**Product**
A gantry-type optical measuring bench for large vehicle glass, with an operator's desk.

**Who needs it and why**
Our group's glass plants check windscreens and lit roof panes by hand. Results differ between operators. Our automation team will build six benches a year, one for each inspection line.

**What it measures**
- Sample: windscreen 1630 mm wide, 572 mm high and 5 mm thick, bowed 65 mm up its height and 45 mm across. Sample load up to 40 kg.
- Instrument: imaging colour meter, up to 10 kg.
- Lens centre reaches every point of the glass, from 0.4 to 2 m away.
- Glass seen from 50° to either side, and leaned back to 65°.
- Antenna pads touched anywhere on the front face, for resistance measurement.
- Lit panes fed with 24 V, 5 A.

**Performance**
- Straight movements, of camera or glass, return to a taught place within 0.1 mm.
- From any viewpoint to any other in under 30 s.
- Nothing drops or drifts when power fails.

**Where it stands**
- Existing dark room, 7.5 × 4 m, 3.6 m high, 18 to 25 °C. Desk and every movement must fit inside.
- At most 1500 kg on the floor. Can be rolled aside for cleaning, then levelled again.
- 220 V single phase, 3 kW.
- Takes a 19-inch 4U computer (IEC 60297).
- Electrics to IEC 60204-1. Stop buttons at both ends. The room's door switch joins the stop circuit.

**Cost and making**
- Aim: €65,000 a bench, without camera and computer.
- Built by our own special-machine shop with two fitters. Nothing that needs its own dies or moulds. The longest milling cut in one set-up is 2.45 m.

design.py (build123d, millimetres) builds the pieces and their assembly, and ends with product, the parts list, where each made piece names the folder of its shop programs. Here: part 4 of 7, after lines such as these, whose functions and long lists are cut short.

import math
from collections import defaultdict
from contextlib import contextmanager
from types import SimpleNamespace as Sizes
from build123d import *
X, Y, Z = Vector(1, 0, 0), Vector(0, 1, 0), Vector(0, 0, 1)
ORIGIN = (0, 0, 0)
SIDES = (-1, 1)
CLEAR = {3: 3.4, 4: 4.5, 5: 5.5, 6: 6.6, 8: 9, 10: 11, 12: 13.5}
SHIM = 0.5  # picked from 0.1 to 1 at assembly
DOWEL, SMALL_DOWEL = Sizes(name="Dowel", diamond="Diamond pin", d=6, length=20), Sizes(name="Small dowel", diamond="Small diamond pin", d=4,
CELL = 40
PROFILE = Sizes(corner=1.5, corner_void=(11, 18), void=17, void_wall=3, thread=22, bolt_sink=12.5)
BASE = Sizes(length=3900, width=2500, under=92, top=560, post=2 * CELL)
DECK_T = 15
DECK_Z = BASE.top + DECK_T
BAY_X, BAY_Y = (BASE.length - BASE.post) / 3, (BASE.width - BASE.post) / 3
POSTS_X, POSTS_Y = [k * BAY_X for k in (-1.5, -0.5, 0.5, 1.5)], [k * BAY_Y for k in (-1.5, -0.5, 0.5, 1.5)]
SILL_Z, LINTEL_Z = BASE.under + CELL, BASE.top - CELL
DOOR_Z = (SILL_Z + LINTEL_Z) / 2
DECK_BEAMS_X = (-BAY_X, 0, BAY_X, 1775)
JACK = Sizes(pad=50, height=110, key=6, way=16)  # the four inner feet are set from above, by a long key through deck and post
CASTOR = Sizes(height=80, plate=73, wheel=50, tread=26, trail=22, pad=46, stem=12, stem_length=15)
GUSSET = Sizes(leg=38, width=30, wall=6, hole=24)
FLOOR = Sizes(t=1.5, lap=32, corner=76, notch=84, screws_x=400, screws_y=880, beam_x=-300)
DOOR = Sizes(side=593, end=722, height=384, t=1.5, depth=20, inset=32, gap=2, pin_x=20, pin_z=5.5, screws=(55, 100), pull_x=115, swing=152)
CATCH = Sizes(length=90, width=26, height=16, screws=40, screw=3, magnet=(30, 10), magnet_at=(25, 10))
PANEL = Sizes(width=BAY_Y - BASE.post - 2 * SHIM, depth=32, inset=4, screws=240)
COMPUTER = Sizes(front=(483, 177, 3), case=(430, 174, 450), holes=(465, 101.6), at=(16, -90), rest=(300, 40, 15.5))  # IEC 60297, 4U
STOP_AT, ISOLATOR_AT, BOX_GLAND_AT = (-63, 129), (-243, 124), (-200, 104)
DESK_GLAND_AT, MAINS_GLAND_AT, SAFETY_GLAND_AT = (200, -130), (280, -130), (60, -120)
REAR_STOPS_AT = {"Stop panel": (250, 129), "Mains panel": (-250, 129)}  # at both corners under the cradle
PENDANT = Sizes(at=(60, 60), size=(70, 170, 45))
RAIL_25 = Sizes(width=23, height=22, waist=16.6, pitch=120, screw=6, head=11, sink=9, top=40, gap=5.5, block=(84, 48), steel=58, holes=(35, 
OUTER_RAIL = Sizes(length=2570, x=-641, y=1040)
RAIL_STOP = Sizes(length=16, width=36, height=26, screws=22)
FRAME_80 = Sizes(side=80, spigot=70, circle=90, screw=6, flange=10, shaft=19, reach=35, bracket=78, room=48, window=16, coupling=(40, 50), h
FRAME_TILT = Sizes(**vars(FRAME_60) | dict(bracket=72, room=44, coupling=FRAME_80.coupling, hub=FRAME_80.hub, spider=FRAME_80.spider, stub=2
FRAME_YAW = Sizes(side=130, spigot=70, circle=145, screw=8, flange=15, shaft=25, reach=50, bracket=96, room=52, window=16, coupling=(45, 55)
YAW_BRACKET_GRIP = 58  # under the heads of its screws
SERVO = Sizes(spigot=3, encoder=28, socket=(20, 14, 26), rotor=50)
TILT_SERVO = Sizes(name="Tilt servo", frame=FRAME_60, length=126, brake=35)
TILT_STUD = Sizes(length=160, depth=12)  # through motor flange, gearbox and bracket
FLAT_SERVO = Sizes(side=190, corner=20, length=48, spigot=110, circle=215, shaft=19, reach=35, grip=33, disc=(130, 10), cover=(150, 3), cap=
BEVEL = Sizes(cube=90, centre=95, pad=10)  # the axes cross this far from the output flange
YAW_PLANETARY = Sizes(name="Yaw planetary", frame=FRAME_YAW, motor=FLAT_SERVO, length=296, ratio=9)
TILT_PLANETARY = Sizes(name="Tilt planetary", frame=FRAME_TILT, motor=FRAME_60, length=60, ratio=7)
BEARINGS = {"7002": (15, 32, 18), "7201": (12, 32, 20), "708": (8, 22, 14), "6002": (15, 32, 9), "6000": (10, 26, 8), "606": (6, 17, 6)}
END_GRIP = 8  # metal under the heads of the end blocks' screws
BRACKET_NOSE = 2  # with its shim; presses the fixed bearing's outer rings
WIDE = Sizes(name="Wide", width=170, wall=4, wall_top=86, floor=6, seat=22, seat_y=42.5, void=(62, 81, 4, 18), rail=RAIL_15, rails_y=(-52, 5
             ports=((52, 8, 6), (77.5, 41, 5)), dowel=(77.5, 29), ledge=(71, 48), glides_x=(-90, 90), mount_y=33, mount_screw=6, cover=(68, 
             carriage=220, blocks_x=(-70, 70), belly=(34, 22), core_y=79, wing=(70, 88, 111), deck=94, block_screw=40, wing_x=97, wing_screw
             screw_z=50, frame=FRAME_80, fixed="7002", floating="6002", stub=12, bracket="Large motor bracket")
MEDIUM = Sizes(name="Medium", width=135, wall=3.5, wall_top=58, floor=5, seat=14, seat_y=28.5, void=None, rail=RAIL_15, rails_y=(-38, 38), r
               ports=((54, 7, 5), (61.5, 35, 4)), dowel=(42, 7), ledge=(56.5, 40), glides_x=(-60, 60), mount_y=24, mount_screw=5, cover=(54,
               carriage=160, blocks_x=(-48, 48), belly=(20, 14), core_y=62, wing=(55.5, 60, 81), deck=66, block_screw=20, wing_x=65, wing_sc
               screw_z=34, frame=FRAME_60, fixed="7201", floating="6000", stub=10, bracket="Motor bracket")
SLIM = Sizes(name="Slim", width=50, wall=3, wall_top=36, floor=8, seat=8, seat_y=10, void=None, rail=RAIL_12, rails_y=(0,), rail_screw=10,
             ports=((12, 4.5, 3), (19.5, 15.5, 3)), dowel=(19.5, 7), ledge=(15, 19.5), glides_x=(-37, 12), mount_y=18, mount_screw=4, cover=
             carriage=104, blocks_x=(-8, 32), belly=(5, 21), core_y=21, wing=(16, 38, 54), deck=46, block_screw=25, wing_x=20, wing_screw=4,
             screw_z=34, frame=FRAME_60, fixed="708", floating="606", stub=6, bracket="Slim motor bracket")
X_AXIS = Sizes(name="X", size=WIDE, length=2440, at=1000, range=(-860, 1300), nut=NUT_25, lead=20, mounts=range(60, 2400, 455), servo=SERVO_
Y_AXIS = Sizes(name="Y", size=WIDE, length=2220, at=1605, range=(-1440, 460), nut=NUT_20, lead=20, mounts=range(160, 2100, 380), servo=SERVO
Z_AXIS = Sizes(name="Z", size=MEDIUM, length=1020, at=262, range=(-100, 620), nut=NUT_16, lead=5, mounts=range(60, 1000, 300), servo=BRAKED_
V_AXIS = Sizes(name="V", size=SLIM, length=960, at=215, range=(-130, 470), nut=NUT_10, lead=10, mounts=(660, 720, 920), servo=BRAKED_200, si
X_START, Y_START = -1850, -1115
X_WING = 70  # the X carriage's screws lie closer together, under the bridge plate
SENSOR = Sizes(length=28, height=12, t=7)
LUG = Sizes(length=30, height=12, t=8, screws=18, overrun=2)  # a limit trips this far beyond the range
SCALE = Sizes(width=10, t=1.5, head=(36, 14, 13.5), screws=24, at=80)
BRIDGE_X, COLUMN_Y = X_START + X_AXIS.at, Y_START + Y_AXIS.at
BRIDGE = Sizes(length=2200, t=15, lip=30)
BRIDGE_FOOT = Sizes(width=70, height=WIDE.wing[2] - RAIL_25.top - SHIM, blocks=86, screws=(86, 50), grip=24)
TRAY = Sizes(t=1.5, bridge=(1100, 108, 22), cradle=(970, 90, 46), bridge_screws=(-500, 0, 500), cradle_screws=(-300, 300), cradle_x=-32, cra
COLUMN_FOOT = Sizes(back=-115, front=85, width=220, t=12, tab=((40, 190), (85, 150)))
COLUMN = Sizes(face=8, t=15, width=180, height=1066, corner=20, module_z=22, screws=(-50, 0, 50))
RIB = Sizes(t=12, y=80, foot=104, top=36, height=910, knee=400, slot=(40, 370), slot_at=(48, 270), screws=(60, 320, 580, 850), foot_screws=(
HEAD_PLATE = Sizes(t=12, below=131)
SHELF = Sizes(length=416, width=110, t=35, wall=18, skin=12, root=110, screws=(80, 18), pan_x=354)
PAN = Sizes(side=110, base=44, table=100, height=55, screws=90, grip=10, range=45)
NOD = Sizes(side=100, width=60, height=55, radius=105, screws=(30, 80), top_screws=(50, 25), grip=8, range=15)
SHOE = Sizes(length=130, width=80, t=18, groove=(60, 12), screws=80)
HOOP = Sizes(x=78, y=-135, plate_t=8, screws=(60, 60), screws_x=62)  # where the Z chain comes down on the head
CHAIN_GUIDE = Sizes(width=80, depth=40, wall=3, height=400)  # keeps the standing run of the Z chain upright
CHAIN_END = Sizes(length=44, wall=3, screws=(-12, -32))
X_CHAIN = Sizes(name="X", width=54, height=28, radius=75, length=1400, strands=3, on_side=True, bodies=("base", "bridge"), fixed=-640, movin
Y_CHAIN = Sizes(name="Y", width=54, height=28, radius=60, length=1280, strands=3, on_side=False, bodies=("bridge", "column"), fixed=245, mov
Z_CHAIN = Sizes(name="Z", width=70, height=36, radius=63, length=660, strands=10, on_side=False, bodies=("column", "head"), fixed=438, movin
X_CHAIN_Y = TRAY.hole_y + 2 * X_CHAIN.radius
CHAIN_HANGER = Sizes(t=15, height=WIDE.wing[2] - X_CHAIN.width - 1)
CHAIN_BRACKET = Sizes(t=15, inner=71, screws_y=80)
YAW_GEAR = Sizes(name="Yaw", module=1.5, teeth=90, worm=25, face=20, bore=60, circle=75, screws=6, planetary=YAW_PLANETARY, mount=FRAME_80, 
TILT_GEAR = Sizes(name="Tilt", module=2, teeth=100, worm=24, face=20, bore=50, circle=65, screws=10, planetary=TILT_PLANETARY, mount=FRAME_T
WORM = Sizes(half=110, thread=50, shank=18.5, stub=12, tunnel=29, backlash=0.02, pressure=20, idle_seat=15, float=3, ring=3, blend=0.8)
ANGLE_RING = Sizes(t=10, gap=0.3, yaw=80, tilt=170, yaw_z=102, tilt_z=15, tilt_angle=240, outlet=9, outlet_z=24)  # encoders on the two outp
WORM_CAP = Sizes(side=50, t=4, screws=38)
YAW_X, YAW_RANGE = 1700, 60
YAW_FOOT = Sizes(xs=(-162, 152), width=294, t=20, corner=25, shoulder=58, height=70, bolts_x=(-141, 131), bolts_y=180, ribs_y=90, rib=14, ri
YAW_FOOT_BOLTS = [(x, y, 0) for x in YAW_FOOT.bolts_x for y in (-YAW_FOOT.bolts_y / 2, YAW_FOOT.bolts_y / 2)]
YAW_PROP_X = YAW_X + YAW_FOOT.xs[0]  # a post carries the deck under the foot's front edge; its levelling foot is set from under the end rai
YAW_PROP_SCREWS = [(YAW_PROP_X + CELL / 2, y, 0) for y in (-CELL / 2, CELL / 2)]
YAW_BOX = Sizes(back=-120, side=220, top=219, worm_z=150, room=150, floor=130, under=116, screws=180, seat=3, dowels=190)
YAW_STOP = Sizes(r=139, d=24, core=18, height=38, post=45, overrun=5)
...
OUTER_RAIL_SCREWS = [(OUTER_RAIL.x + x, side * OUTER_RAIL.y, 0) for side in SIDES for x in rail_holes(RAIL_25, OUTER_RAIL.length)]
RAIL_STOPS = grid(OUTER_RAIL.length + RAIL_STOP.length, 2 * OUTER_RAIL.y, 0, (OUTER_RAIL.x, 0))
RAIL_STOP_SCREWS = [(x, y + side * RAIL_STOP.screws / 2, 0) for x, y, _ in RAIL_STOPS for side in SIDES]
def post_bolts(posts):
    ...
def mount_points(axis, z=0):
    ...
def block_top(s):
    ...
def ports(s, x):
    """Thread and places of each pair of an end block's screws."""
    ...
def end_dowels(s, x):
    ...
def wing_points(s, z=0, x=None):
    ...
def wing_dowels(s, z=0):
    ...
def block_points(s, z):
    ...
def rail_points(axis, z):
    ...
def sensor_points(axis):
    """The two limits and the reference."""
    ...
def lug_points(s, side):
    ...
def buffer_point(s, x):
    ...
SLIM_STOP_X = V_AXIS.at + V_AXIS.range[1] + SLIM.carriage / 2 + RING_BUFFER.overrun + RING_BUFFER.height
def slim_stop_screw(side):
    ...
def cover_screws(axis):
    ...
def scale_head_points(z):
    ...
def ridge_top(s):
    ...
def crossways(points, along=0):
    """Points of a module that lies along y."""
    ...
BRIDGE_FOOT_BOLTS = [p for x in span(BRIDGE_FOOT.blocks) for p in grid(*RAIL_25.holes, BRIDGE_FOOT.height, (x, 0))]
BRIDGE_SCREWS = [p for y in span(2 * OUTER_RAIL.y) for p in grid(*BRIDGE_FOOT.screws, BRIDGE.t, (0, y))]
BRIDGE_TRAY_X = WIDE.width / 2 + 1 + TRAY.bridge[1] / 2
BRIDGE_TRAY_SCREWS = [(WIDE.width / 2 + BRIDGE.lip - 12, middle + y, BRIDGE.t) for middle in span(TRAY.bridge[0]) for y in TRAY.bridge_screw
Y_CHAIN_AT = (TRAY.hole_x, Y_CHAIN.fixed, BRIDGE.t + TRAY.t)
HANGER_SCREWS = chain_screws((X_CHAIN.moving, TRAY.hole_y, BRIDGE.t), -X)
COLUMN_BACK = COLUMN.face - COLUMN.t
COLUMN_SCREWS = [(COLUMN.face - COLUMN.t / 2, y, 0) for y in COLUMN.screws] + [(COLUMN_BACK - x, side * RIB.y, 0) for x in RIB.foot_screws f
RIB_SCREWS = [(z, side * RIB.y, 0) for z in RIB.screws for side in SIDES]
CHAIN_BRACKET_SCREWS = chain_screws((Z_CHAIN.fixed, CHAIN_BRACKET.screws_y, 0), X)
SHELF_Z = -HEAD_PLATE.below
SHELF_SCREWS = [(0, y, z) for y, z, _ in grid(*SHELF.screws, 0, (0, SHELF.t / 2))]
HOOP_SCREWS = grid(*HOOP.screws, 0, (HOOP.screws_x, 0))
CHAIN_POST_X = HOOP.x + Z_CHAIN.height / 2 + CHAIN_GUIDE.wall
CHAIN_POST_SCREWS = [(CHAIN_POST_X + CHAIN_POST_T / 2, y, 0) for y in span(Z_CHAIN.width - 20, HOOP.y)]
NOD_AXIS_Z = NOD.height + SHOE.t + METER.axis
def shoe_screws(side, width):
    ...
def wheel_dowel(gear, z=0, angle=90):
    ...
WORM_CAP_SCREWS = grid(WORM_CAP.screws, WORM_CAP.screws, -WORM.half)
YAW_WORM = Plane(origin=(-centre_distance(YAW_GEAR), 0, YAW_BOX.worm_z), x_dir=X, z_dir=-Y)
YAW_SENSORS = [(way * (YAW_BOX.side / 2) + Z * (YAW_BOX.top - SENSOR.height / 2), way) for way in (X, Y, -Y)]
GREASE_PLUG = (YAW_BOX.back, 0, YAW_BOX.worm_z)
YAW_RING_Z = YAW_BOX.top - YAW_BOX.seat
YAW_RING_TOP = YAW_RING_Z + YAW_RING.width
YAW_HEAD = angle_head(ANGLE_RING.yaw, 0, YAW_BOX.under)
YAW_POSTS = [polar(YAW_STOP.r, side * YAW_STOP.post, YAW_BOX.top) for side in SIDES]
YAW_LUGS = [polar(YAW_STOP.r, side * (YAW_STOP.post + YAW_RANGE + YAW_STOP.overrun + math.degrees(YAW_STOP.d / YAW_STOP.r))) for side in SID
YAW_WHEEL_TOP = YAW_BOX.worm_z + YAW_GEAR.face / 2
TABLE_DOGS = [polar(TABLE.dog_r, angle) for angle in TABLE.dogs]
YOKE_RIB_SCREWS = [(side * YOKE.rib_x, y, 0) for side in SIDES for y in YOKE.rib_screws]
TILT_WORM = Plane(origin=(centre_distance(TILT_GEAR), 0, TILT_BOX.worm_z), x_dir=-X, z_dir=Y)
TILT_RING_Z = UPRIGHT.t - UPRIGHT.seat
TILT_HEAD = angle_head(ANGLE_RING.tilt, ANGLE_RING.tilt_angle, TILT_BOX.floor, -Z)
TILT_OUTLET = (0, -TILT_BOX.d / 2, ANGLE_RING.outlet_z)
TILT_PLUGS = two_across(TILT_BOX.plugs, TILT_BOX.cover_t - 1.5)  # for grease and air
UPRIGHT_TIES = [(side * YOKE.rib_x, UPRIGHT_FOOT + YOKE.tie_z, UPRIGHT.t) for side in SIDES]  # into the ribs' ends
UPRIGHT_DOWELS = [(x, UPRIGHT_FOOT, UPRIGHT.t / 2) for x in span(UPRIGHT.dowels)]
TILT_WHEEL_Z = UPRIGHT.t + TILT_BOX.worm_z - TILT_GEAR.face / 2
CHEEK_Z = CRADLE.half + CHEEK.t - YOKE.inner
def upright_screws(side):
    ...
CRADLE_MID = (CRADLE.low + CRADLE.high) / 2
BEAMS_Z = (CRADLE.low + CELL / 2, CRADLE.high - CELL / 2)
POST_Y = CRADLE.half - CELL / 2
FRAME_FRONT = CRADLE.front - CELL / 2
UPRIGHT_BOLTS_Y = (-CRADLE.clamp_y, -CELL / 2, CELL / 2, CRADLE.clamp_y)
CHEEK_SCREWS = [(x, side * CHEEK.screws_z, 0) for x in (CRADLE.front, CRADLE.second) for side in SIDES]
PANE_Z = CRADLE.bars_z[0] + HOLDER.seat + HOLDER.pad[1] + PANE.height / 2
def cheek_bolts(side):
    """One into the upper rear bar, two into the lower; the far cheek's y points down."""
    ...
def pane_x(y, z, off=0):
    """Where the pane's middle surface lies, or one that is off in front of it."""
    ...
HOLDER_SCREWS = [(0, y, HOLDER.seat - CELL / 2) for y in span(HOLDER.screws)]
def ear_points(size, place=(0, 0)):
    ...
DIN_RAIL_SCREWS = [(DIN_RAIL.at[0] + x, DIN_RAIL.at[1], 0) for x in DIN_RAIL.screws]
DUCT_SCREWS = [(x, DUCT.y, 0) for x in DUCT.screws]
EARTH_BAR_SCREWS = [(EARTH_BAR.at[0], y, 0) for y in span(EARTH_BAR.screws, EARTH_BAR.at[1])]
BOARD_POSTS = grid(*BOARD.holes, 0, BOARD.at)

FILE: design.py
def make_mounting_rail():
    with BuildPart() as rail:
        prism(Plane.YZ.offset(-DIN_RAIL.length / 2), both_halves([(13.5, 0), (13.5, 6.5), (17.5, 6.5), (17.5, 7.5), (12.5, 7.5), (12.5, 1)]), DIN_RAIL.length)
        holes([(x, 0, 0) for x in DIN_RAIL.screws], -Z, CLEAR[4], 1)
    return rail.part


def make_wiring_duct():
    """The middle screw places it; the outer two stand in slots."""
    left, middle, right = ((x, 0, 0) for x in DUCT.screws)
    with BuildPart() as duct:
        channel(Plane.YZ, DUCT.side, DUCT.side, 2, DUCT.length)
        holes([middle], -Z, CLEAR[4], 2)
        with BuildSketch():
            with Locations(left, right):
                SlotOverall(DUCT.slot, CLEAR[4])
        extrude(amount=2, mode=Mode.SUBTRACT)
    return duct.part


def make_board_post():
    with BuildPart() as post:
        hexagon(5.5, 0, BOARD.standoff)
        bosses([ORIGIN], -Z, 3, 6)
        holes([(0, 0, BOARD.standoff)], Z, 3, 7)
    return post.part


def make_earth_tag():
    with BuildPart() as tag:
        slab((-18, 5), span(10), (0, 1), 4)
        holes([ORIGIN], -Z, CLEAR[4], 1)
    return tag.part


def make_earth_stud():
    with BuildPart() as stud:
        bosses([ORIGIN], Z, *EARTH_STUD.flange)
        bosses([ORIGIN], Z, 4, EARTH_STUD.length)
    return stud.part


def make_earth_bar():
    width, length, height = EARTH_BAR.size
    with BuildPart() as bar:
        block(span(width), span(length), (0, height))
        holes([(0, y, 0) for y in span(EARTH_BAR.screws)], -Z, CLEAR[4], height)
    return bar.part


def make_relay_board():
    with BuildPart() as board:
        block(span(BOARD.length), span(BOARD.width), (0, BOARD.t))
        holes(grid(*BOARD.holes), -Z, 3.2, BOARD.t)
    return board.part


# ---------------------------------------------------------------- where every copy goes, in the order of assembly

class Layout:
    """Collects places, bodies, joins, joints and steps. Points and directions are given in the current frame."""

    def __init__(self):
        self.places, self.bodies = defaultdict(list), defaultdict(list)
        self.steps, self.joins, self.joints, self.couples, self.drives, self.stops, self.earthed = [], [], [], [], [], [], []
        self.frame, self.body, self.frames, self.holders, self.approach = Location(), "base", {}, {}, None

    def point(self, p):
        return [round(v, 4) for v in (self.frame * Pos(Vector(p))).position]

    def direction(self, way):
        return [round(v, 6) for v in (self.frame * Pos(way)).position - self.frame.position]

    @contextmanager
    def inside(self, frame=Location(), body=None, name=None):
        before = self.frame, self.body
        self.frame, self.body = self.frame * frame, body or self.body
        self.frames[name] = self.frame
        yield
        self.frame, self.body = before

    @contextmanager
    def group(self, name, way=Z, travel=200):
        outer, self.steps = self.steps, []
        yield
        self.steps = [*outer, {"group": name, "steps": self.steps}]
        self.step(["@" + name], way, travel)

    @contextmanager
    def coming_from(self, move):
        """Under an overhang, copies make this move before their own."""
        self.approach = self.direction(Vector(move))
        yield
        self.approach = None

    def copy(self, piece, place=Location(), body=None):
        self.places[piece].append(self.frame * place)
        name = f"{piece}-{len(self.places[piece])}"
        self.bodies[body or self.body].append(name)
        return name

    def step(self, copies, way, travel, **more):
        route = {"path": [self.direction(way * travel), self.approach]} if self.approach else {"from": self.direction(way), "travel": travel}
        self.steps.append({"put": copies, **route, **more})
        return copies

    def put(self, piece, place=Location(), way=Z, travel=60, body=None, **more):
        return self.step([self.copy(piece, place, body)], way, travel, **more)[0]

    def unit(self, parts, place=Location(), way=Z, travel=60):
        """A bought unit, from {piece: body}."""
        return self.step([self.copy(piece, place, body) for piece, body in parts.items()], way, travel)

    def screws(self, kind, m, length, points, way, lift=0, clear=2):
        """Screws whose heads bear lift above the points, and look along way."""
        return self.step([self.copy(f"{kind} screw M{m}x{length}", at(Vector(p) + way * lift, way)) for p in points], way, length + clear)

    def slot_nuts(self, points, way, along):
        """Hammer nuts drop into the slot and turn a quarter."""
        for p in points:
            self.put("Hammer nut", at(p, way, along), way, 12, turn={"at": self.point(p), "axis": self.direction(way), "angle": 90})

    def join(self, a, b, how):
        self.joins.append([a, b, how])

    def joint(self, name, kind, moves, point, way, on=None, **more):
        self.joints.append({"name": name, "type": kind, "on": on or self.body, "moves": moves, "at": self.point(point), "axis": self.direction(way), **more})

    def couple(self, follows, drive, ratio, between, **more):
        self.couples.append({"follows": follows, "drive": drive, "ratio": ratio, "between": between, **more})

    def drive(self, joint, by):
        rated, peak, speed, brake = RATINGS[joint]
        self.drives.append({"joint": joint, "by": by, "rated": rated, "peak": peak, "speed": speed, "brake": brake})


# At the joint: rated and peak (N or N m), speed, brake. Screws pass 90%, bevel and planetary gears 95%, the slow worms 31% at worst: the motors give 540 N m in yaw and 262 in tilt.
# The bronze wheels limit those two (300 and 220 MPa at the rated torque). They, and V for its slender screw, are held to their peak by the drives' torque limits.
RATINGS = {"X": (640, 1900, 150, False), "Y": (340, 1020, 150, False), "Z": (1400, 4200, 60, True), "U": (360, 1080, 60, True), "V": (360, 720, 30, True), "probe height": (60, 80, 20, False),
           "pan": (5, 6, 10, False), "nod": (5, 6, 10, False), "yaw": (150, 300, 10, False), "tilt": (200, 500, 5, True)}
fit = Layout()


def fit_grommet(d, point, way, wall):
    fit.join(fit.put(f"Grommet {d}", at(point, way), way, GROMMET.length + 5), wall, "press")


def fit_chain_end(chain, mouth, way, along, sheet=0):
    """On a sheet of that thickness its screws take nuts."""
    with fit.inside(at(mouth, way, along)):
        fit.frames[f"{chain.name} chain on {fit.body}"] = fit.frame * Pos(0, 0, chain_section(chain)[1] / 2)
        fit.put(f"{chain.name} chain end")
        fit.screws("Sunk", 4, 12, chain_screws(ORIGIN, X), Z, CHAIN_END.wall)
        if sheet:
            fit.step([fit.copy("Nut M4", at(p, -Z)) for p in chain_screws((0, 0, -sheet), X)], -Z, 10)


def fit_earth_stud(sheet, place):
    """On the inside of a door or panel; welded on before the powder coat, and masked."""
    with fit.inside(Pos(*place, DOOR.t), name=f"{sheet} earth"):
        fit.earthed.append((fit.body, f"{sheet} earth"))
        fit.join(fit.put("Earth stud", travel=10), sheet, "weld")
        fit.put("Earth tag", Pos(0, 0, EARTH_STUD.flange[1]), travel=12)
        fit.put("Nut M4", Pos(0, 0, EARTH_STUD.flange[1] + 1), travel=12)


def fit_gusset(corner, a, b):
    """An angle bracket whose legs run along a and b."""
    with fit.inside(at(corner, b, a)):
        fit.slot_nuts([(GUSSET.hole, 0, 0)], Z, X)
        fit.slot_nuts([(0, 0, GUSSET.hole)], X, Z)
        fit.put("Gusset", way=(X + Z).normalized(), travel=25)
        fit.screws("Cap", 6, 16, [(GUSSET.hole, 0, 0)], Z, GUSSET.wall, GUSSET.hole)
        fit.screws("Cap", 6, 16, [(0, 0, GUSSET.hole)], X, GUSSET.wall, GUSSET.hole)


def fit_frame_level(z, up, deck_beams=()):
    """Rails and beams at height z; up points into the cabinet."""
    for side in SIDES:
        fit.put("Long rail", at((0, -side * POSTS_Y[3], z), (Y * side).cross(up), Y * side), Z, BASE.top - z + CELL)
        fit.put("End rail", at((-side * POSTS_X[3], 0, z), (X * side).cross(up), X * side), Z, BASE.top - z + CELL)
    for x in POSTS_X[1:3]:
        if deck_beams:
            with fit.group(f"upper cross beam {'left' if x < 0 else 'right'}", Z, 60):
                fit.put("Cross beam", at((x, 0, z), Y, X))
                fit.slot_nuts([(x - math.copysign(CELL / 2, x), -FLOOR.screws_y, LINTEL_Z)], -Z, Y)
        else:
            fit.put("Cross beam", at((x, 0, z), Y, X))
    for x in deck_beams:
        fit.put("Deck beam", at((x, 0, z), Y, X))
    for x, y in CORNER_POSTS:
        along, across, corner = X * -math.copysign(1, x), Y * -math.copysign(1, y), Vector(x, y, z) + up * (CELL / 2)
        with fit.coming_from((along + across) * 200):
            fit_gusset(corner + along * CELL + across * (CELL / 2), along, up)
            fit_gusset(corner + across * CELL + along * (CELL / 2), across, up)
    for x in (*POSTS_X[1:3], *deck_beams):
        for side in SIDES:
            fit_gusset((x - CELL, side * (POSTS_Y[3] - CELL), z), -X, -Y * side)


def fit_floor_beam(x):
    z = BASE.under + CELL / 2
    fit.put("Floor beam", at((x, 0, z), Y, X))
    for side in SIDES:
        fit_gusset((x - CELL / 2, side * (POSTS_Y[3] - CELL), z), -X, -Y * side)


def fit_castor(x, y, plate, turn, length):
    with fit.inside(Pos(x, y, CASTOR.height)):
        with fit.inside(Rot(0, 0, turn)):
            fit.put(plate, way=-Z, travel=20)
            fit.screws("Sunk", 8, length, POST_BOLTS, -Z)
        if (x, y) in (*INNER_POSTS, (YAW_PROP_X, 0)):
            fit.put("Levelling foot", Pos(0, 0, -CASTOR.height), -Z, JACK.height - CASTOR.height)
        else:
            fit.put("Castor", way=-Z, travel=15)


def fit_door(piece, width, hinge_side, inward, along):
    count = len(fit.places["Door pull"])
    name = f"door {count + 1}"
    with fit.inside(at(hinge_side + along * (DOOR.gap + width / 2), inward, along)):
        fit.joint(name, "hinge", name, (DOOR.pin_x - width / 2, 0, DOOR.pin_z), Y, range=[0, DOOR.swing], holds_by=[f"Door catch-{count // 2 + 1}", f"{piece}-{len(fit.places[piece]) + 1}"])  # a magnet, which holds it only when shut
        with fit.inside(body=name), fit.group(name, Y * fit.direction(Y)[2], BASE.top):
            leaf = fit.put(piece)
            fit_earth_stud(leaf, (EARTH_STUD.from_edge - width / 2, EARTH_STUD.y))
            for side in SIDES:
                fit.put("Door hinge", Pos(DOOR.pin_x - width / 2, side * DOOR.height / 2) * Rot(0, 0, 90 - 90 * side))
            fit.screws("Button", 4, 10, hinge_screws(width), -Z)
            fit.join(fit.put("Door pull", Pos(width / 2 - DOOR.pull_x, 0), -Z, 20), leaf, "snap")


def fit_panel(piece, x, y, fittings=()):
    inward = X * -math.copysign(1, x)
    with fit.inside(at((x, y, DOOR_Z), inward, Z.cross(inward)), name=piece):
        for side in SIDES:
            fit.slot_nuts([Vector(p) + X * (side * SHIM) for p in panel_screws(side)], -X * side, Y)
        with fit.group(f"panel {len(fit.earthed) + 1}", -Z, 60):
            fit_earth_stud(fit.put(piece), (PANEL.width / 2 - EARTH_STUD.from_edge, EARTH_STUD.y))
        fit.step([fit.copy("Shim 18", at(p, X * side)) for side in SIDES for p in panel_screws(side)], Z, 80)
        with fit.coming_from(Z * 100):
            for side in SIDES:
                fit.screws("Button", 6, 12, panel_screws(side), -X * side, DOOR.t)
        for front, back, place in fittings:
            fit.put(front, Pos(*place), -Z, 20)
            fit.put(back, Pos(*place), Z, 20)


def fit_computer():
    with fit.inside(Pos(*COMPUTER_REST_AT, SILL_Z + FLOOR.t)):
        fit.put("Computer rest")
        fit.screws("Button", 6, 12, COMPUTER_REST_SCREWS, Z)
    with fit.inside(fit.frames["Control panel"] * Pos(*COMPUTER.at)):
        fit.put("Computer", way=-Z, travel=COMPUTER.case[2] + 10)
        fit.screws("Button", 5, 10, grid(*COMPUTER.holes), -Z, COMPUTER.front[2])
        fit.step([fit.copy("Nut M5", at(p)) for p in grid(*COMPUTER.holes, DOOR.t)], Z, 100)


def fit_electrics():
    with fit.inside(at((0, BACKPLATE.y, LINTEL_Z - SHIM - BACKPLATE.height / 2), -Y, X), name="backplate"), fit.group("electrics", Y, BASE.top):
        fit.put("Backplate", Rot(0, 180, 0))
        rail = fit.put("Mounting rail", Pos(*DIN_RAIL.at))
        fit.screws("Button", 4, 6, DIN_RAIL_SCREWS, Z, 1)
        fit.put("Wiring duct", Pos(0, DUCT.y))
        fit.screws("Button", 4, 6, DUCT_SCREWS, Z, 2)
        fit.put("Earth tag", Pos(*EARTH_AT))
        fit.screws("Button", 4, 6, [(*EARTH_AT, 0)], Z, 1)
        fit.put("Earth bar", Pos(*EARTH_BAR.at))
        fit.screws("Button", 4, 12, EARTH_BAR_SCREWS, Z, EARTH_BAR.size[2])
        for piece, (size, places) in SCREWED_UNITS.items():
            for place in places:
                fit.put(piece, Pos(*place))
                fit.screws("Button", 4, 6, ear_points(size, place), Z, 2)
        for piece, (_, places) in CLIPPED_UNITS.items():
            for x in places:
                fit.join(fit.put(piece, Pos(DIN_RAIL.at[0] + x, DIN_RAIL.at[1])), rail, "snap")
        fit.step([fit.copy("Board post", Pos(p)) for p in BOARD_POSTS], Z, 10)
        fit.put("Relay board", Pos(*BOARD.at, BOARD.standoff))
        fit.screws("Button", 3, 6, BOARD_POSTS, Z, BOARD.standoff + BOARD.t)
        fit.step([fit.copy("Screen post", Pos(p)) for p in grid(*SCREEN.posts)], Z, 20)
        fit.screws("Button", 5, 12, grid(*SCREEN.posts), -Z, BACKPLATE.t)
        fit.put("Switchgear screen", Pos(0, 0, SCREEN.height))
        fit.screws("Button", 5, 12, grid(*SCREEN.posts, SCREEN.height), Z, SCREEN.t)


def fit_base():
    fit.step([fit.copy("Corner post", Pos(x, y, (BASE.under + BASE.top) / 2)) for x, y in CORNER_POSTS], Z, 60)
    fit_frame_level(BASE.under + CELL / 2, Z)
    for x, y in CORNER_POSTS:
        fit_castor(x, y, "Corner castor plate", math.degrees(math.atan2(-math.copysign(1, y), -math.copysign(1, x))) - 45, 30)
    for x, y in SHORT_POSTS:
        fit.put("Short post", Pos(x, y, DOOR_Z))
        fit_castor(x, y, "Castor plate", 0 if abs(y) > BAY_Y else 90, 70)
    with fit.group("yaw prop", Z, BASE.top):
        fit.put("Corner post", Pos(YAW_PROP_X, 0, (BASE.under + BASE.top) / 2))
        fit_castor(YAW_PROP_X, 0, "Castor plate", 90, 30)
    backplate = [(x, -FLOOR.screws_y) for x in span(BAY_X - CELL)]
    fit.slot_nuts(raised(backplate, SILL_Z), Z, Y)
    for x in BAYS_X:
        fit_floor_beam(x + FLOOR.beam_x)
        with fit.inside(Pos(x, 0, SILL_Z)):
            fit.slot_nuts(raised(FLOOR_SCREWS, 0), Z, X)
            fit.slot_nuts(raised(FLOOR_BEAM_SCREWS, 0), Z, Y)
            fit.put("Yaw bay floor" if x > 0 else "Floor", travel=BASE.top)
            fit.screws("Button", 6, 12, FLOOR_SCREWS + (FLOOR_BEAM_SCREWS if x >= 0 else []), Z)  # in the first bay the computer rest's screws go into the beam
    fit_electrics()
    fit.screws("Button", 6, 16, raised(backplate, SILL_Z), Z, FLOOR.t + BACKPLATE.t)
    fit.step([fit.copy("Shim 18", Pos(p)) for p in raised(backplate, LINTEL_Z - SHIM)], Z, 20)
    end = BASE.length / 2
    fit_panel("Control panel", -end, -BAY_Y, [("Stop button", "Stop contacts", STOP_AT), ("Isolator", "Isolator contacts", ISOLATOR_AT)])
    fit_panel("Desk panel", -end, BAY_Y, [("Cable gland", "Gland nut", place) for place in (BOX_GLAND_AT, DESK_GLAND_AT)])
    rear = {piece: [("Stop button", "Stop contacts", place), ("Cable gland", "Gland nut", SAFETY_GLAND_AT)] for piece, place in REAR_STOPS_AT.items()}
    fit_panel("Mains panel", end, BAY_Y, [*rear["Mains panel"], ("Cable gland", "Gland nut", MAINS_GLAND_AT)])
    fit_panel("Plain panel", end, 0)
    fit_panel("Stop panel", end, -BAY_Y, rear["Stop panel"])
    with fit.inside(fit.frames["Stop panel"]):
        fit.join(fit.put("Pendant", Pos(*PENDANT.at), -Z), "Stop panel-1", "magnet")
    fit_computer()
    openings = [(Vector(x, side * BASE.width / 2, DOOR_Z), -Y * side) for side in SIDES for x in BAYS_X]
    for centre, inward in openings:
        for side in SIDES:
            fit_door("Side door", DOOR.side, centre + X * side * (BAY_X / 2 - CELL), inward, -X * side)
    fit_door("End door", DOOR.end, Vector(-end, BAY_Y / 2 - CELL, DOOR_Z), X, -Y)
    for centre, inward in [*openings, (Vector(-end, -END_CATCH, DOOR_Z), X)]:
        with fit.inside(at(centre + inward * DOOR.depth + Z * (SILL_Z - DOOR_Z), Z, inward)):
            with fit.coming_from(X * 30):
                fit.put("Door catch", travel=20)
            fit.screws("Cap", CATCH.screw, 20, CATCH_SCREWS, Z)
    fit_frame_level(BASE.top - CELL / 2, -Z, DECK_BEAMS_X)
    fit.screws("Button", 6, 14, raised(backplate, LINTEL_Z), -Z, BACKPLATE.t + SHIM)
    with fit.inside(Pos(0, 0, DECK_Z)):
        fit.screws("Button", 8, 60, raised(post_bolts(SHORT_POSTS), -DECK_T), Z)
        fit.slot_nuts(raised(DECK_BEAM_SCREWS, -DECK_T), Z, Y)
        with fit.group("deck", Z, 60):
            deck = fit.put("Deck")
            fit.put("Earth tag", at(DECK_EARTH, -Z, X), -Z, 15)
            fit.screws("Button", 4, 8, [DECK_EARTH], -Z, 1)
        fit.screws("Sunk", 6, 25, DECK_BEAM_SCREWS, Z)
        fit.screws("Sunk", 8, 30, YAW_PROP_SCREWS, Z)
        for use, ((x, y), d) in DECK_HOLES.items():
            if use != "spare":
                fit_grommet(d, (x, y, 0), Z, deck)
        fit_dowels(raised(RAIL_PINS + MODULE_PINS, SMALL_DOWEL.proud - SMALL_DOWEL.length / 2), Z, deck, SMALL_DOWEL)
        fit_dowels(YAW_PINS, Z, deck)
        fit_chain_end(X_CHAIN, (X_CHAIN.fixed, X_CHAIN_Y, 0), Z, -X)


def fit_sensor(point, way, along, piece="Sensor"):
    fit.put(piece, at(point, way, along), way, 15)
    fit.screws("Button", 3, 10, [point], way, SENSOR.t)


def fit_bearing(number, place, way, shaft, turning):
    outer, inner = fit.unit({f"Bearing {number} outer ring": None, f"Bearing {number} inner ring": turning}, place, way, 70)
    fit.join(inner, shaft, "press")
    return outer


def fit_drive_end(shaft, turning, number, stub, frame, bracket):
    """Fixed bearing, shim, lock nut, bracket and coupling; the housing's face is z = 0."""
    bore, outside, pair = BEARINGS[number]
    fit_bearing(number, Pos(0, 0, -BRACKET_NOSE - pair), Z, shaft, turning)
    fit.put(f"Shim {outside}", Pos(0, 0, -BRACKET_NOSE))
    fit.put(f"Lock nut M{bore}", Pos(0, 0, -BRACKET_NOSE), body=turning)
    fit.put(bracket)
    hub = fit.put(f"Coupling {stub} to {frame.shaft}", Pos(0, 0, frame.coupling_at), Z, frame.bracket, turning)
    fit.join(hub, shaft, "clamp")
    return hub


def fit_servo(joint, servo, hub, turning, screw=None):
    """The flange lies on z = 0. It is held by screws of that length, or by nuts on studs."""
    stator, rotor = fit.unit({f"{servo.name} stator": None, f"{servo.name} rotor": turning})
    if screw:
        fit.screws("Cap", servo.frame.screw, screw, flange_points(servo.frame), Z, servo.frame.flange)
    else:
        fit.step([fit.copy(f"Nut M{servo.frame.screw}", Pos(p)) for p in flange_points(servo.frame, servo.frame.flange)], Z, 15)
    fit.join(hub, rotor, "clamp")
    fit.drive(joint, [stator, rotor])
    fit.frames[f"{joint} socket"] = fit.frame * Pos(0, servo.frame.side / 2 + SERVO.socket[1] / 2, servo.length - SERVO.encoder)


def fit_slim_stop():
    """Its ring meets the carriage before the probe rod can reach the cross slide plate."""
    with fit.group("V stop", X, V_AXIS.length - SLIM_STOP_X + 2 * SLIM.drive):
        stop = fit.put("Slim stop", at((SLIM_STOP_X, 0, 0), X, Y))
        fit.join(fit.put("Ring buffer", at((SLIM_STOP_X, 0, SLIM.screw_z), -X), -X), stop, "glue")
    for side in SIDES:
        fit.screws("Button", 4, 10, [slim_stop_screw(side)], Y * side)

def fit_module(axis, moving, mount_screw=None):
    """Builds a linear module in the current frame, and gives the frame of its carriage's top."""
    s, name, nut, turning = axis.size, axis.name, axis.nut, f"{axis.name} screw"
    fit.frames[f"{name} module"] = fit.frame
    fit.joint(name, "slide", moving, (axis.at, s.rails_y[0], block_top(s)), X, range=list(axis.range))
    fit.joint(turning, "hinge", turning, (0, 0, s.screw_z), X)
    body = fit.put(f"{name} module body")
    if mount_screw:
        fit.screws("Cap", s.mount_screw, mount_screw, mount_points(axis, s.floor), Z)
    for y in s.rails_y:
        fit.put(f"{name} rail", Pos(axis.length / 2, y, s.seat), Z, s.wall_top)
    fit.screws("Cap", s.rail.screw, s.rail_screw, rail_points(axis, s.seat + s.rail.height - s.rail.sink), Z)
    way, travel = (-X, axis.at) if axis.at < axis.length / 2 else (X, axis.length - axis.at)
    for x in sorted(s.blocks_x, key=lambda x: x * way.X):
        fit.step([fit.copy(f"{name} guide block", Pos(axis.at + x, y, s.seat), moving) for y in s.rails_y], way, travel + s.carriage)
    with fit.group(f"{name} carriage and screw", Z, s.wall_top):
        with fit.inside(Pos(axis.at, 0, 0), moving):
            slide = fit.put(axis.carriage)
            for x in s.glides_x:
                fit.join(fit.put("Cover glide", Pos(x, 0, ridge_top(s)), travel=20), slide, "glue")
            if s is WIDE:
                fit.put("Scale head", Pos(0, 0, s.belly[1]), -Z)
                fit.screws("Cap", 3, 16, scale_head_points(s.belly[1] - SCALE.head[2]), -Z, -3.5)
        nut_place = at((axis.at - s.carriage / 2, 0, s.screw_z), X, Y)
        screw, ball_nut_copy = fit.step([fit.copy(f"{name} ball screw", at((0, 0, s.screw_z), X, Y), turning), fit.copy(f"{name} ball nut", nut_place, moving)], -X, axis.length - axis.at + 2 * s.carriage)
        with fit.inside(nut_place, moving):
            fit.screws("Cap", nut.screw, nut.screw_length, nut_points(nut), -Z, nut.flange[2])
        if s is SLIM:
            fit.join(fit.put("Ring buffer", at((0, 0, s.screw_z), X), -X), "Slim idle block-1", "glue")
        fit_bearing(s.floating, at((0, 0, s.screw_z), -X), -X, screw, turning)
        if s is WIDE:
            tape = fit.copy(f"{name} scale", Pos(0, 0, s.floor))
            fit.join(tape, body, "glue")
    if s is WIDE:
        fit.steps.insert(-2, {"put": [tape], "from": fit.direction(Z), "travel": s.wall_top})
    fit.couple(turning, name, -360 / axis.lead, [screw, ball_nut_copy], unit=True)
    with fit.inside(Pos(axis.at, 0, 0), moving):
        fit.screws("Cap", s.rail.thread, s.block_screw, block_points(s, block_top(s) + s.block_screw - s.rail.thread), Z)
        fit.put("Switch lug", at((0, *lug_points(s, axis.side)[0][1:]), Y * axis.side, X), Y * axis.side, 15)
        fit.screws("Cap", 3, 12, lug_points(s, axis.side), Y * axis.side, LUG.t)
    if s is SLIM:
        fit_slim_stop()
    for piece, x, out in ((f"{s.name} idle block", 0, -X), (f"{s.name} drive block", axis.length, X)):
        fit_locating_pins(end_dowels(s, x), out, body, SMALL_DOWEL)
        if s is SLIM:
            fit.put(piece, at((x, 0, 0), out, Z.cross(out)), out, 100)
        else:
            with fit.group(f"{name} {piece.lower()}", out, 100):
                fit.put(piece, at((x, 0, 0), out, Z.cross(out)))
                fit.put("Buffer", at(buffer_point(s, x), -out), -out, 12)
        for m, points in ports(s, x):
            fit.screws("Cap", m, 20, points, out, END_GRIP)
    with fit.inside(at((axis.length + s.drive, 0, s.screw_z), X, axis.socket.cross(X))):
        hub = fit_drive_end(screw, turning, s.fixed, s.stub, s.frame, s.bracket)
        with fit.inside(Pos(0, 0, s.frame.bracket)):
            if s is WIDE:
                fit_bevel_drive(axis, hub, turning)
            else:
                fit_servo(name, axis.servo, hub, turning, 80)
    for point in sensor_points(axis):
        fit_sensor(point, Y * axis.side, X)
    fit.put(f"{name} module cover")
    fit.screws("Button", s.cover_screw, 2 * s.cover_screw, cover_screws(axis), Z)
    return Pos(axis.at, 0, s.wing[2])


def fit_bevel_drive(axis, hub, turning):
    name, rotor = axis.name, f"{axis.name} rotor"
    fit.joint(rotor, "hinge", rotor, (0, 0, BEVEL.centre), Y)
    _, output, pinion = fit.step([fit.copy(f"{name} gearbox case"), fit.copy(f"{name} gearbox output", body=turning), fit.copy(f"{name} gearbox input", at((0, 0, BEVEL.centre), Y), rotor)], Z, 60)
    fit.screws("Cap", FRAME_80.screw, 100, flange_points(FRAME_80), Z, FRAME_80.flange)
    fit.join(hub, output, "clamp")
    fit.couple(rotor, turning, 1, [pinion, output], unit=True)
    with fit.inside(at((0, BEVEL.cube / 2 + BEVEL.pad, BEVEL.centre), Y, X)):
        fit_servo(name, axis.servo, pinion, rotor, 20)


def fit_dowels(points, way, seat_copy, dowel=DOWEL):
    for name in fit.step([fit.copy(dowel.name, at(Vector(p) - way * (dowel.length / 2), way)) for p in points], way, 30):
        fit.join(name, seat_copy, "press")


def fit_locating_pins(points, way, seat_copy, dowel=DOWEL):
    """A round pin and a diamond pin, for blind holes that can't be reamed together."""
    first, second = (Vector(p) - way * (dowel.length / 2) for p in points)
    for name in fit.step([fit.copy(dowel.name, at(first, way)), fit.copy(dowel.diamond, at(second, way, second - first))], way, 30):
        fit.join(name, seat_copy, "press")


def fit_wheel_pin(point, way, shaft):
    """The shaft's pilot centres a worm wheel, so its pin is relieved toward the axis and only clocks it."""
    place = at(Vector(point) - way * (DOWEL.length / 2), way, Vector(*point[:2]))
    fit.join(fit.put("Wheel diamond pin", place, way, 30), shaft, "press")


def fit_gantry():
    for side in SIDES:
        fit.put("Outer rail", Pos(OUTER_RAIL.x, side * OUTER_RAIL.y))
    fit.screws("Cap", RAIL_25.screw, 25, OUTER_RAIL_SCREWS, Z, RAIL_25.height - RAIL_25.sink)
    for x in reversed(span(BRIDGE_FOOT.blocks, BRIDGE_X)):
        fit.step([fit.copy("Outer guide block", Pos(x, side * OUTER_RAIL.y), "bridge") for side in SIDES], -X, OUTER_RAIL.length / 2)
    fit.step([fit.copy("Rail stop", Pos(p)) for p in RAIL_STOPS], Z, 40)
    fit.screws("Cap", 6, 30, RAIL_STOP_SCREWS, Z, RAIL_STOP.height - 7)
    with fit.inside(Pos(X_START, 0)):
        top = fit_module(X_AXIS, "bridge", 20)
        with fit.inside(top, "bridge", "bridge"):
            for side in SIDES:
                with fit.inside(Pos(0, side * OUTER_RAIL.y, -BRIDGE_FOOT.height - SHIM)):
                    fit.put("Bridge foot")
                    fit.screws("Cap", RAIL_25.thread, 30, raised(BRIDGE_FOOT_BOLTS, BRIDGE_FOOT.grip), Z)
                    fit.put("Foot shim", Pos(0, 0, BRIDGE_FOOT.height))
            fit_dowels(wing_dowels(WIDE), Z, "X carriage-1")
            with fit.group("bridge plate"):
                fit.put("Bridge plate")
                fit.put("Chain hanger", at((X_CHAIN.moving, TRAY.hole_y, 0), -Y, X), -Z)
                fit.screws("Sunk", 6, 25, HANGER_SCREWS, Z)
                fit_chain_end(X_CHAIN, (X_CHAIN.moving, TRAY.hole_y, -CHAIN_HANGER.height), -Z, -X)
            fit.screws("Sunk", WIDE.wing_screw, 25, wing_points(WIDE, BRIDGE.t, X_WING), Z)
            fit.screws("Sunk", 8, 30, BRIDGE_SCREWS, Z)
            with fit.inside(at((0, Y_START, BRIDGE.t), Z, Y)):
                fit_module(Y_AXIS, "column", 20)
            for piece, y in zip(("Bridge tray", "Bridge inlet tray"), span(TRAY.bridge[0])):  # in two lengths
                tray = fit.put(piece, Pos(BRIDGE_TRAY_X, y, BRIDGE.t), X)
            fit.screws("Button", 5, 12, BRIDGE_TRAY_SCREWS, Z, TRAY.t)
            fit.join(fit.put("Tray grommet", Pos(TRAY.hole_x, TRAY.hole_y, BRIDGE.t + TRAY.t)), tray, "press")
            fit_chain_end(Y_CHAIN, Y_CHAIN_AT, Z, Y, TRAY.t)
            with fit.inside(Pos(0, COLUMN_Y, BRIDGE.t + WIDE.wing[2]), "column", "column"):
                fit_column()


def fit_column():
    fit_dowels(crossways(wing_dowels(WIDE)), Z, "Y carriage-1")
    face = at((COLUMN.face, 0, COLUMN_FOOT.t), X, Z)
    with fit.group("column", Z, 60):
        with fit.inside(face):
            fit.put("Column plate")
        for side in SIDES:
            fit.put("Column rib", at((COLUMN_BACK, side * RIB.y, COLUMN_FOOT.t), Y, -X), -X)
        with fit.inside(face):
            fit.screws("Sunk", 6, 30, RIB_SCREWS, Z)
            with fit.inside(Pos(COLUMN.module_z, 0)):
                fit_module(Z_AXIS, "head", 16)
        fit.put("Column foot", way=-Z)
        fit.screws("Sunk", 6, 25, COLUMN_SCREWS, -Z)
    fit.screws("Cap", WIDE.wing_screw, 22, crossways(wing_points(WIDE)), Z, COLUMN_FOOT.t)
    fit_chain_end(Y_CHAIN, (TRAY.hole_x, Y_CHAIN.moving, COLUMN_FOOT.t), Z, Y)
    with fit.inside(face):
        fit.put("Chain bracket")
        fit.screws("Cap", 5, 25, CHAIN_BRACKET_SCREWS, Z, CHAIN_BRACKET.t)
        fit_chain_end(Z_CHAIN, (Z_CHAIN.fixed, -HOOP.y, CHAIN_BRACKET.t), Z, X)
    with fit.inside(Pos(COLUMN.face + MEDIUM.wing[2], 0, COLUMN_FOOT.t + COLUMN.module_z + Z_AXIS.at), "head", "head"):
        fit_head()


def fit_head():
    with fit.inside(at(ORIGIN, X, Z)):
        fit_dowels(wing_dowels(MEDIUM), Z, "Medium carriage-1")
    with fit.group("shelf", X, 100):
        fit.put("Head plate", at(ORIGIN, X, Z))
        with fit.inside(Pos(0, 0, SHELF_Z)):
            fit.put("Head shelf", way=X)
            fit.screws("Sunk", 6, 25, SHELF_SCREWS, -X)
            with fit.group("hoop", -Z, 60):
                fit.put("Hoop plate")
                fit.put("Chain post", at((CHAIN_POST_X, HOOP.y, 0), -X, Z))
                fit.screws("Cap", 5, 16, CHAIN_POST_SCREWS, -Z, HOOP.plate_t)
                fit.put("Chain guide", at((CHAIN_POST_X, HOOP.y, 0), -X, Z))
                fit_chain_end(Z_CHAIN, (CHAIN_POST_X - CHAIN_GUIDE.wall, HOOP.y, Z_CHAIN.moving), -X, Z)
            fit.screws("Cap", 5, 16, HOOP_SCREWS, -Z, HOOP.plate_t)
    with fit.inside(at(ORIGIN, X, Z)):
        fit.screws("Cap", MEDIUM.wing_screw, 20, wing_points(MEDIUM), Z, HEAD_PLATE.t)
    with fit.inside(Pos(HEAD_PLATE.t + SHELF.pan_x, 0, SHELF_Z + SHELF.t), name="pan"):
        fit.joint("pan", "hinge", "pan table", ORIGIN, Z, range=[-PAN.range, PAN.range])
        fit.drive("pan", fit.unit({"Pan stage base": None, "Pan stage table": "pan table"}))
        fit.screws("Cap", 5, 20, grid(PAN.screws, PAN.screws, PAN.grip), Z)
        with fit.inside(Pos(0, 0, PAN.height), "pan table"):
            fit.joint("nod", "hinge", "meter", (0, 0, NOD_AXIS_Z), Y, range=[-NOD.range, NOD.range])
            fit.drive("nod", fit.unit({"Nod stage base": None, "Nod stage slider": "meter"}))
            fit.screws("Cap", 5, 16, grid(*NOD.screws, NOD.grip), Z)
            with fit.inside(Pos(0, 0, NOD.height + SHOE.t), "meter", "meter"):
                fit.put("Meter shoe")
                fit.screws("Sunk", 6, 16, grid(*NOD.top_screws, -SHOE.groove[1]), Z)
                fit.put("Colorimeter")
                for side in SIDES:
                    fit.screws("Button", 5, 20, shoe_screws(side, SHOE.width), Y * side)


def fit_worm(gear, joint, plane, wheel, way, fit_motor):
    """The worm is screwed in through its wheel; bearings, gearbox and motor follow. way: the sense in which it turns the joint."""
    turning, rotor, box = f"{joint} worm", f"{joint} rotor", gear.planetary
    with fit.inside(plane.location):
        fit.joint(turning, "hinge", turning, ORIGIN, Z)
        fit.joint(rotor, "hinge", rotor, ORIGIN, Z)
        shaft = fit.put(f"{gear.name} worm", travel=2 * WORM.half, body=turning, lead=math.pi * gear.module, at=fit.point(ORIGIN))
        fit.couple(turning, joint, way * gear.teeth, [shaft, wheel])
        fit_bearing("6002", Pos(0, 0, WORM.float - WORM.half), -Z, shaft, turning)
        fit.put("Worm cap", Pos(0, 0, -WORM.half), -Z)
        fit.screws("Button", 4, 12, WORM_CAP_SCREWS, -Z, WORM_CAP.t)
        with fit.inside(Pos(0, 0, WORM.half)):
            fit.put("Setting ring", Pos(0, 0, -BRACKET_NOSE - BEARINGS["7002"][2] - WORM.ring), body=turning)
            hub = fit_drive_end(shaft, turning, "7002", WORM.stub, box.frame, gear.bracket)
            if gear is YAW_GEAR:
                fit.screws("Cap", gear.mount.screw, 70, flange_points(gear.mount), Z, YAW_BRACKET_GRIP, box.frame.bracket - YAW_BRACKET_GRIP)
            with fit.inside(at((0, 0, box.frame.bracket), Z, Y * way)):
                _, carrier, sun = fit.unit({f"{box.name} case": None, f"{box.name} carrier": turning, f"{box.name} sun": rotor})
                fit.join(hub, carrier, "clamp")
                fit.couple(rotor, turning, box.ratio, [sun, carrier], unit=True)
                fit_motor(sun, rotor)


def fit_yaw_motor(sun, turning):
    m = FLAT_SERVO
    fit.screws("Cap", FRAME_YAW.screw, 30, flange_points(FRAME_YAW), Z, FRAME_YAW.flange)
    with fit.inside(Pos(0, 0, YAW_PLANETARY.length)):
        stator, rotor = fit.unit({"Flat servo stator": None, "Flat servo rotor": turning})
        fit.screws("Cap", 8, 45, flange_points(m), Z, m.grip)
        fit.join(fit.put("Shaft plug", Pos(0, 0, m.grip)), stator, "press")
        fit.join(sun, rotor, "clamp")
        fit.drive("yaw", [stator, rotor])
        fit.frames["yaw socket"] = fit.frame * Pos(0, (m.side + SERVO.socket[1]) / 2, (m.length - SERVO.socket[2]) / 2)


def fit_tilt_motor(sun, turning):
    fit.step([fit.copy("Tilt stud", Pos(p)) for p in flange_points(FRAME_TILT, -FRAME_TILT.bracket - TILT_STUD.depth)], Z, TILT_STUD.length)
    with fit.inside(Pos(0, 0, TILT_PLANETARY.length)):
        fit_servo("tilt", TILT_SERVO, sun, turning)


def fit_angle_head(joint, place):
    with fit.inside(place, name=f"{joint} head"):
        fit.put("Angle head", way=-Z)
        fit.screws("Cap", 3, 16, scale_head_points(-SCALE.head[2]), -Z, -3.5)


def fit_stop_bushes(points, way, screw):
    for p in points:
        fit.unit({"Stop bush": None, "Stop sleeve": None}, at(p, way), way)
    fit.screws("Cap", 10, screw, points, way, YAW_STOP.height)


def fit_yaw_unit():
    fit.joint("yaw", "hinge", "yoke", (0, 0, YAW_RING_TOP), Z, range=[-YAW_RANGE, YAW_RANGE])
    with fit.group("yaw unit"):
        housing = fit.put("Yaw housing")
        with fit.inside(body="yoke"), fit.group("yaw spindle", Z, 130):
            spindle = fit.put("Yaw spindle")
            fit.unit({"Yaw bearing outer ring": "base", "Yaw bearing inner ring": None}, Pos(0, 0, YAW_RING_Z), -Z, 150)
            fit_wheel_pin(wheel_dowel(YAW_GEAR, YAW_WHEEL_TOP, -90), -Z, spindle)
            wheel = fit.put("Yaw worm wheel", Pos(0, 0, YAW_BOX.worm_z) * Rot(0, 0, 180), -Z)
            fit.screws("Cap", 6, 30, ring_of(YAW_GEAR.circle, YAW_GEAR.screws, YAW_WHEEL_TOP), -Z, YAW_GEAR.face)
        fit.screws("Cap", YAW_RING.screw, 30, ring_of(YAW_RING.outer, YAW_RING.count, YAW_RING_TOP - YAW_RING.sink), Z)
        fit.join(fit.put("Yaw seal", Pos(0, 0, YAW_BOX.under), -Z), housing, "press")
        fit.join(fit.put("Yaw encoder ring", Pos(0, 0, ANGLE_RING.yaw_z), -Z, body="yoke"), spindle, "glue")
        fit_angle_head("yaw", YAW_HEAD)
        fit_stop_bushes(YAW_POSTS, Z, 55)
        fit_worm(YAW_GEAR, "yaw", YAW_WORM, wheel, -1, fit_yaw_motor)
        fit.put("Set screw", at(GREASE_PLUG, -X), -X, 15)  # closes the grease way
        for point, way in YAW_SENSORS:
            fit_sensor(point, way, Z.cross(way))
        with fit.inside(Pos(0, 0, SPINDLE.top), "yoke"):
            with fit.group("yaw table", Z, 60):
                table = fit.put("Yaw table")
                for p in raised(TABLE_DOGS, TABLE.dog_depth):
                    fit.join(fit.put("Switch dog", at(p, -Z), -Z, 20), table, "press")
            fit.screws("Cap", YAW_RING.screw, 45, ring_of(YAW_RING.inner, YAW_RING.count, TABLE.t - 9), Z)
        fit_locating_pins(two_across(YAW_BOX.dowels, YAW_FOOT.height), -Z, housing)
        fit.put("Yaw foot", way=-Z)
        fit.screws("Cap", 10, 40, grid(YAW_BOX.screws, YAW_BOX.screws, YAW_FOOT.height), -Z, YAW_FOOT.web)
    fit.screws("Cap", 12, 35, YAW_FOOT_BOLTS, Z, YAW_FOOT.t)


def fasten_upright(upright, frame, side):
    with fit.inside(frame):
        fit_dowels(UPRIGHT_DOWELS, -Y, upright)
        fit.screws("Sunk", 8, 60, UPRIGHT_TIES, Z)
    fit.screws("Sunk", 10, 35, upright_screws(side), -Z)


def fit_yoke():
    fit.joint("tilt", "hinge", "cradle", (0, -YOKE.inner, YOKE.axis), Y, range=[0, TILT_RANGE])
    near, far = (at((0, side * YOKE.inner, YOKE.axis), Y * side, -X * side) for side in SIDES)
    fit_dowels(two_across(TABLE.dowels), Z, "Yaw table-1")
    with fit.group("yoke beam"):
        fit_grommet(SPINDLE.bore, (0, 0, YOKE.t), Z, fit.put("Yoke plate"))
        for side in SIDES:
            fit.put("Yoke rib", Pos(side * YOKE.rib_x, 0, YOKE.t))
        fit.screws("Sunk", 8, 30, YOKE_RIB_SCREWS, -Z)
        fit_stop_bushes(YAW_LUGS, -Z, 50)
        with fit.inside(near, name="near upright"), fit.group("tilt drive", Y, 100):
            upright = fit.put("Drive upright")
            fit.join(fit.put("Tilt stop pin", Pos(*TILT_STOP.at, -TILT_STOP.proud), -Z), upright, "press")
            for point in raised(TILT_SENSORS_AT, 0):
                fit_sensor(point, -Z, X, "Tilt sensor")
            fit.unit({"Tilt bearing outer ring": None, "Tilt bearing inner ring": "cradle"}, Pos(0, 0, TILT_RING_Z))
            fit.screws("Cap", TILT_RING.screw, 25, ring_of(TILT_RING.outer, TILT_RING.count, TILT_RING_Z), Z, TILT_RING.width - TILT_RING.sink)
            fit.put("Tilt housing", Pos(0, 0, UPRIGHT.t))
            fit.screws("Cap", 6, 25, ring_of(TILT_BOX.mount, 6, UPRIGHT.t, 30), Z, TILT_BOX.floor)
            fit_angle_head("tilt", Pos(0, 0, UPRIGHT.t) * TILT_HEAD)
            fit_grommet(ANGLE_RING.outlet, Vector(TILT_OUTLET) + Z * UPRIGHT.t, -Y, "Tilt housing-1")
            with fit.inside(body="cradle"):
                trunnion = fit.put("Drive trunnion", way=-Z, travel=130)
                fit.join(fit.put("Tilt encoder ring", Pos(0, 0, UPRIGHT.t + ANGLE_RING.tilt_z), travel=TILT_BOX.t), trunnion, "glue")
                fit_wheel_pin(wheel_dowel(TILT_GEAR, TILT_WHEEL_Z), Z, trunnion)
                wheel = fit.put("Tilt worm wheel", Pos(0, 0, TILT_WHEEL_Z + TILT_GEAR.face / 2))
                fit.screws("Cap", 6, 30, ring_of(TILT_GEAR.circle, TILT_GEAR.screws, TILT_WHEEL_Z), Z, TILT_GEAR.face)
            with fit.inside(Pos(0, 0, UPRIGHT.t)):
                fit_worm(TILT_GEAR, "tilt", TILT_WORM, wheel, 1, fit_tilt_motor)
                fit.put("Tilt disc", Pos(0, 0, TILT_BOX.t))
                fit.screws("Cap", 6, 16, ring_of(TILT_BOX.cover_circle, 8, TILT_BOX.t), Z, TILT_BOX.cover_t - 6)
                fit.step([fit.copy("Set screw", Pos(0, 0, TILT_BOX.t) * Pos(p)) for p in TILT_PLUGS], Z, 15)
        fasten_upright(upright, near, -1)
    fit.screws("Cap", 10, 35, grid(*TABLE.screws, YOKE.t), Z)
    fit.put("Yoke lid", Pos(0, 0, YOKE.t + YOKE.rib[1]))
    fit.screws("Sunk", 8, 20, YOKE_RIB_SCREWS, Z, YOKE.t + YOKE.rib[1] + YOKE.lid)
    with fit.inside(Pos(0, 0, YOKE.axis), "cradle", "cradle"), fit.group("cradle", Y, 40):
        fit_cradle_frame()
    with fit.inside(near, "cradle"):
        fit.screws("Cap", TILT_RING.screw, 65, ring_of(TILT_RING.inner, TILT_RING.count, CHEEK_Z), -Z, CHEEK.t - CHEEK.sink, CHEEK.t)
    with fit.inside(far):
        fit.put("Idle upright", travel=120)
    fasten_upright("Idle upright-1", far, 1)
    with fit.inside(far * Pos(0, 0, UPRIGHT.t)):
        fit.unit({"Idle bearing housing": None, "Idle bearing insert": "cradle"})
        fit.put("Set screw", at((TRUNNION.idle / 2 + 6, 0, FLANGE_UNIT.set_screw), X), X, 15, "cradle")
        fit.screws("Cap", 10, 35, grid(FLANGE_UNIT.holes, FLANGE_UNIT.holes, FLANGE_UNIT.t), Z)
    with fit.inside(Pos(0, 0, YOKE.axis), "cradle"):
        fit_pane_frame()
        fit_top_slides()
        fit_holders()


def cheek_frame(side):
    return at((0, side * CRADLE.half, 0), Y * side, X)


def fit_cradle_frame():
    """Cheeks, the two rear bars and the idle trunnion."""
    fit.put("Cradle cheek", cheek_frame(-1))
    fit.put("Cradle rear bar", at((CRADLE.rear, 0, CRADLE.rear_z), Y, X), Y)
    fit.put("Cradle tie bar", Pos(CRADLE.rear, 0, -CRADLE.rear_z), Y)
    fit.put("Idle cheek", cheek_frame(1), Y)
    for side in SIDES:
        with fit.inside(cheek_frame(side)):
            fit.screws("Sunk", 8, 35, cheek_bolts(side), Z, CHEEK.t)
    with fit.inside(at((0, YOKE.inner, 0), Y, X)):
        fit.put("Idle trunnion")
        fit.screws("Cap", TILT_RING.screw, 16, ring_of(TILT_RING.inner, TILT_RING.count, CHEEK_Z), -Z, CHEEK.t - CHEEK.sink, CHEEK.t)


def fit_pane_frame():
    """Two frames of profile slide in between the cheeks from above."""
    for x, beam in ((CRADLE.front, "Cradle front beam"), (CRADLE.second, "Cradle back beam")):
        with fit.group(beam.lower().replace("beam", "frame"), Z, CRADLE.high - CRADLE.low):
            fit.put("Cradle post", at((x, -POST_Y, CRADLE_MID), Z, -X))
            for z, out in zip(BEAMS_Z, (-Z, Z)):
                fit.put(beam, at((x, 0, z), Y, out.cross(Y)), Y)
            fit.put("Cradle post", at((x, POST_Y, CRADLE_MID), Z, X), Y)
            for side in SIDES:
                fit.screws("Cap", 8, 45, [(x, side * CRADLE.half, z) for z in BEAMS_Z], Y * side, -PROFILE.bolt_sink)
            if x == CRADLE.front:
                fit_clamp_bars()
    for side in SIDES:
        with fit.inside(cheek_frame(side)):
            for points, out in ((CHEEK_SCREWS[:2], -X), (CHEEK_SCREWS[2:], X)):
                with fit.coming_from(out * 120):
                    fit.screws("Cap", 8, 40, points, -Z, CELL - PROFILE.bolt_sink, PROFILE.bolt_sink + 2)


def fit_clamp_bars():
    fit.put("Centre bar", at((CRADLE.front, 0, CRADLE_MID), Z, Y), -X)
    for side in SIDES:
        fit.put("Clamp bar", Pos(CRADLE.front, side * CRADLE.clamp_y, CRADLE_MID), -X)
    for z, out in ((CRADLE.low, -Z), (CRADLE.high, Z)):
        fit.screws("Cap", 8, 45, [(CRADLE.front, y, z) for y in UPRIGHT_BOLTS_Y], out, -PROFILE.bolt_sink)
    back = CRADLE.front + CELL / 2
    for side in SIDES:
        points = [(back, side * y, z) for y, z in WEB.screws]
        fit.slot_nuts(points, X, Z)
        fit.put("Cradle web", at((back + WEB.t / 2, 0, 0), X * side, Y * side), X)
        fit.screws("Button", 6, 12, points, X, WEB.t)


def holder_frame(y, z):
    """On the holder's face; its z points to the pane's middle."""
    way = Z if z < PANE_Z else -Z
    return at(Vector(FRAME_FRONT - CELL, y, z) + way * HOLDER.seat, way, -X)


def fit_jaw(y, z, side, name=None):
    """The jaw in front of the glass (side 1) or behind it is pushed up to it and clamped by its knob; two buffers pinch it whatever its slope and thickness."""
    level = z + math.copysign(HOLDER.seat + JAW.buffer_z, PANE_Z - z)
    x = FRAME_FRONT - CELL - pane_x(y, level, side * (PANE.t / 2 + JAW_BUFFER.r - HOLDER.squeeze)) + side * JAW_BUFFER.neck
    with fit.inside(holder_frame(y, z) * at((x, 0, 0), Z, X * side), name):
        with fit.group(f"jaw and buffer {len(fit.places['Holder jaw']) + 1}", X * side, HOLDER.reach):
            jaw = fit.put("Holder jaw")
            fit.join(fit.put("Jaw buffer", at((0, 0, JAW.buffer_z), -X), -X, 10), jaw, "press")
        knob = fit.put("Jaw knob", at((JAW.knob_x, 0, -HOLDER.t), -Z), -Z, 14)
        if name:
            fit.joint(name, "slide", name, ORIGIN, X, "cradle", range=[0, round(HOLDER.reach - x) + JAW.open], comes_out=True, holds_by=[knob, fit.holders[y, z]])


def fit_holder_bar(z):
    """A bar with three holders and their rear jaws."""
    fit.put("Holder bar", at((FRAME_FRONT - CELL / 2, 0, z), Y, Z))
    for y in HOLDER.y:
        with fit.inside(holder_frame(y, z)):
            with fit.inside(at(ORIGIN, -Z, X)):
                fit.slot_nuts(HOLDER_SCREWS, X, Y)
                fit.holders[y, z] = fit.put("Pane holder", way=X)
                fit.screws("Button", 6, 12, HOLDER_SCREWS, X, HOLDER.t)
            fit.join(fit.put("Holder pad"), fit.holders[y, z], "glue")
        fit_jaw(y, z, -1)
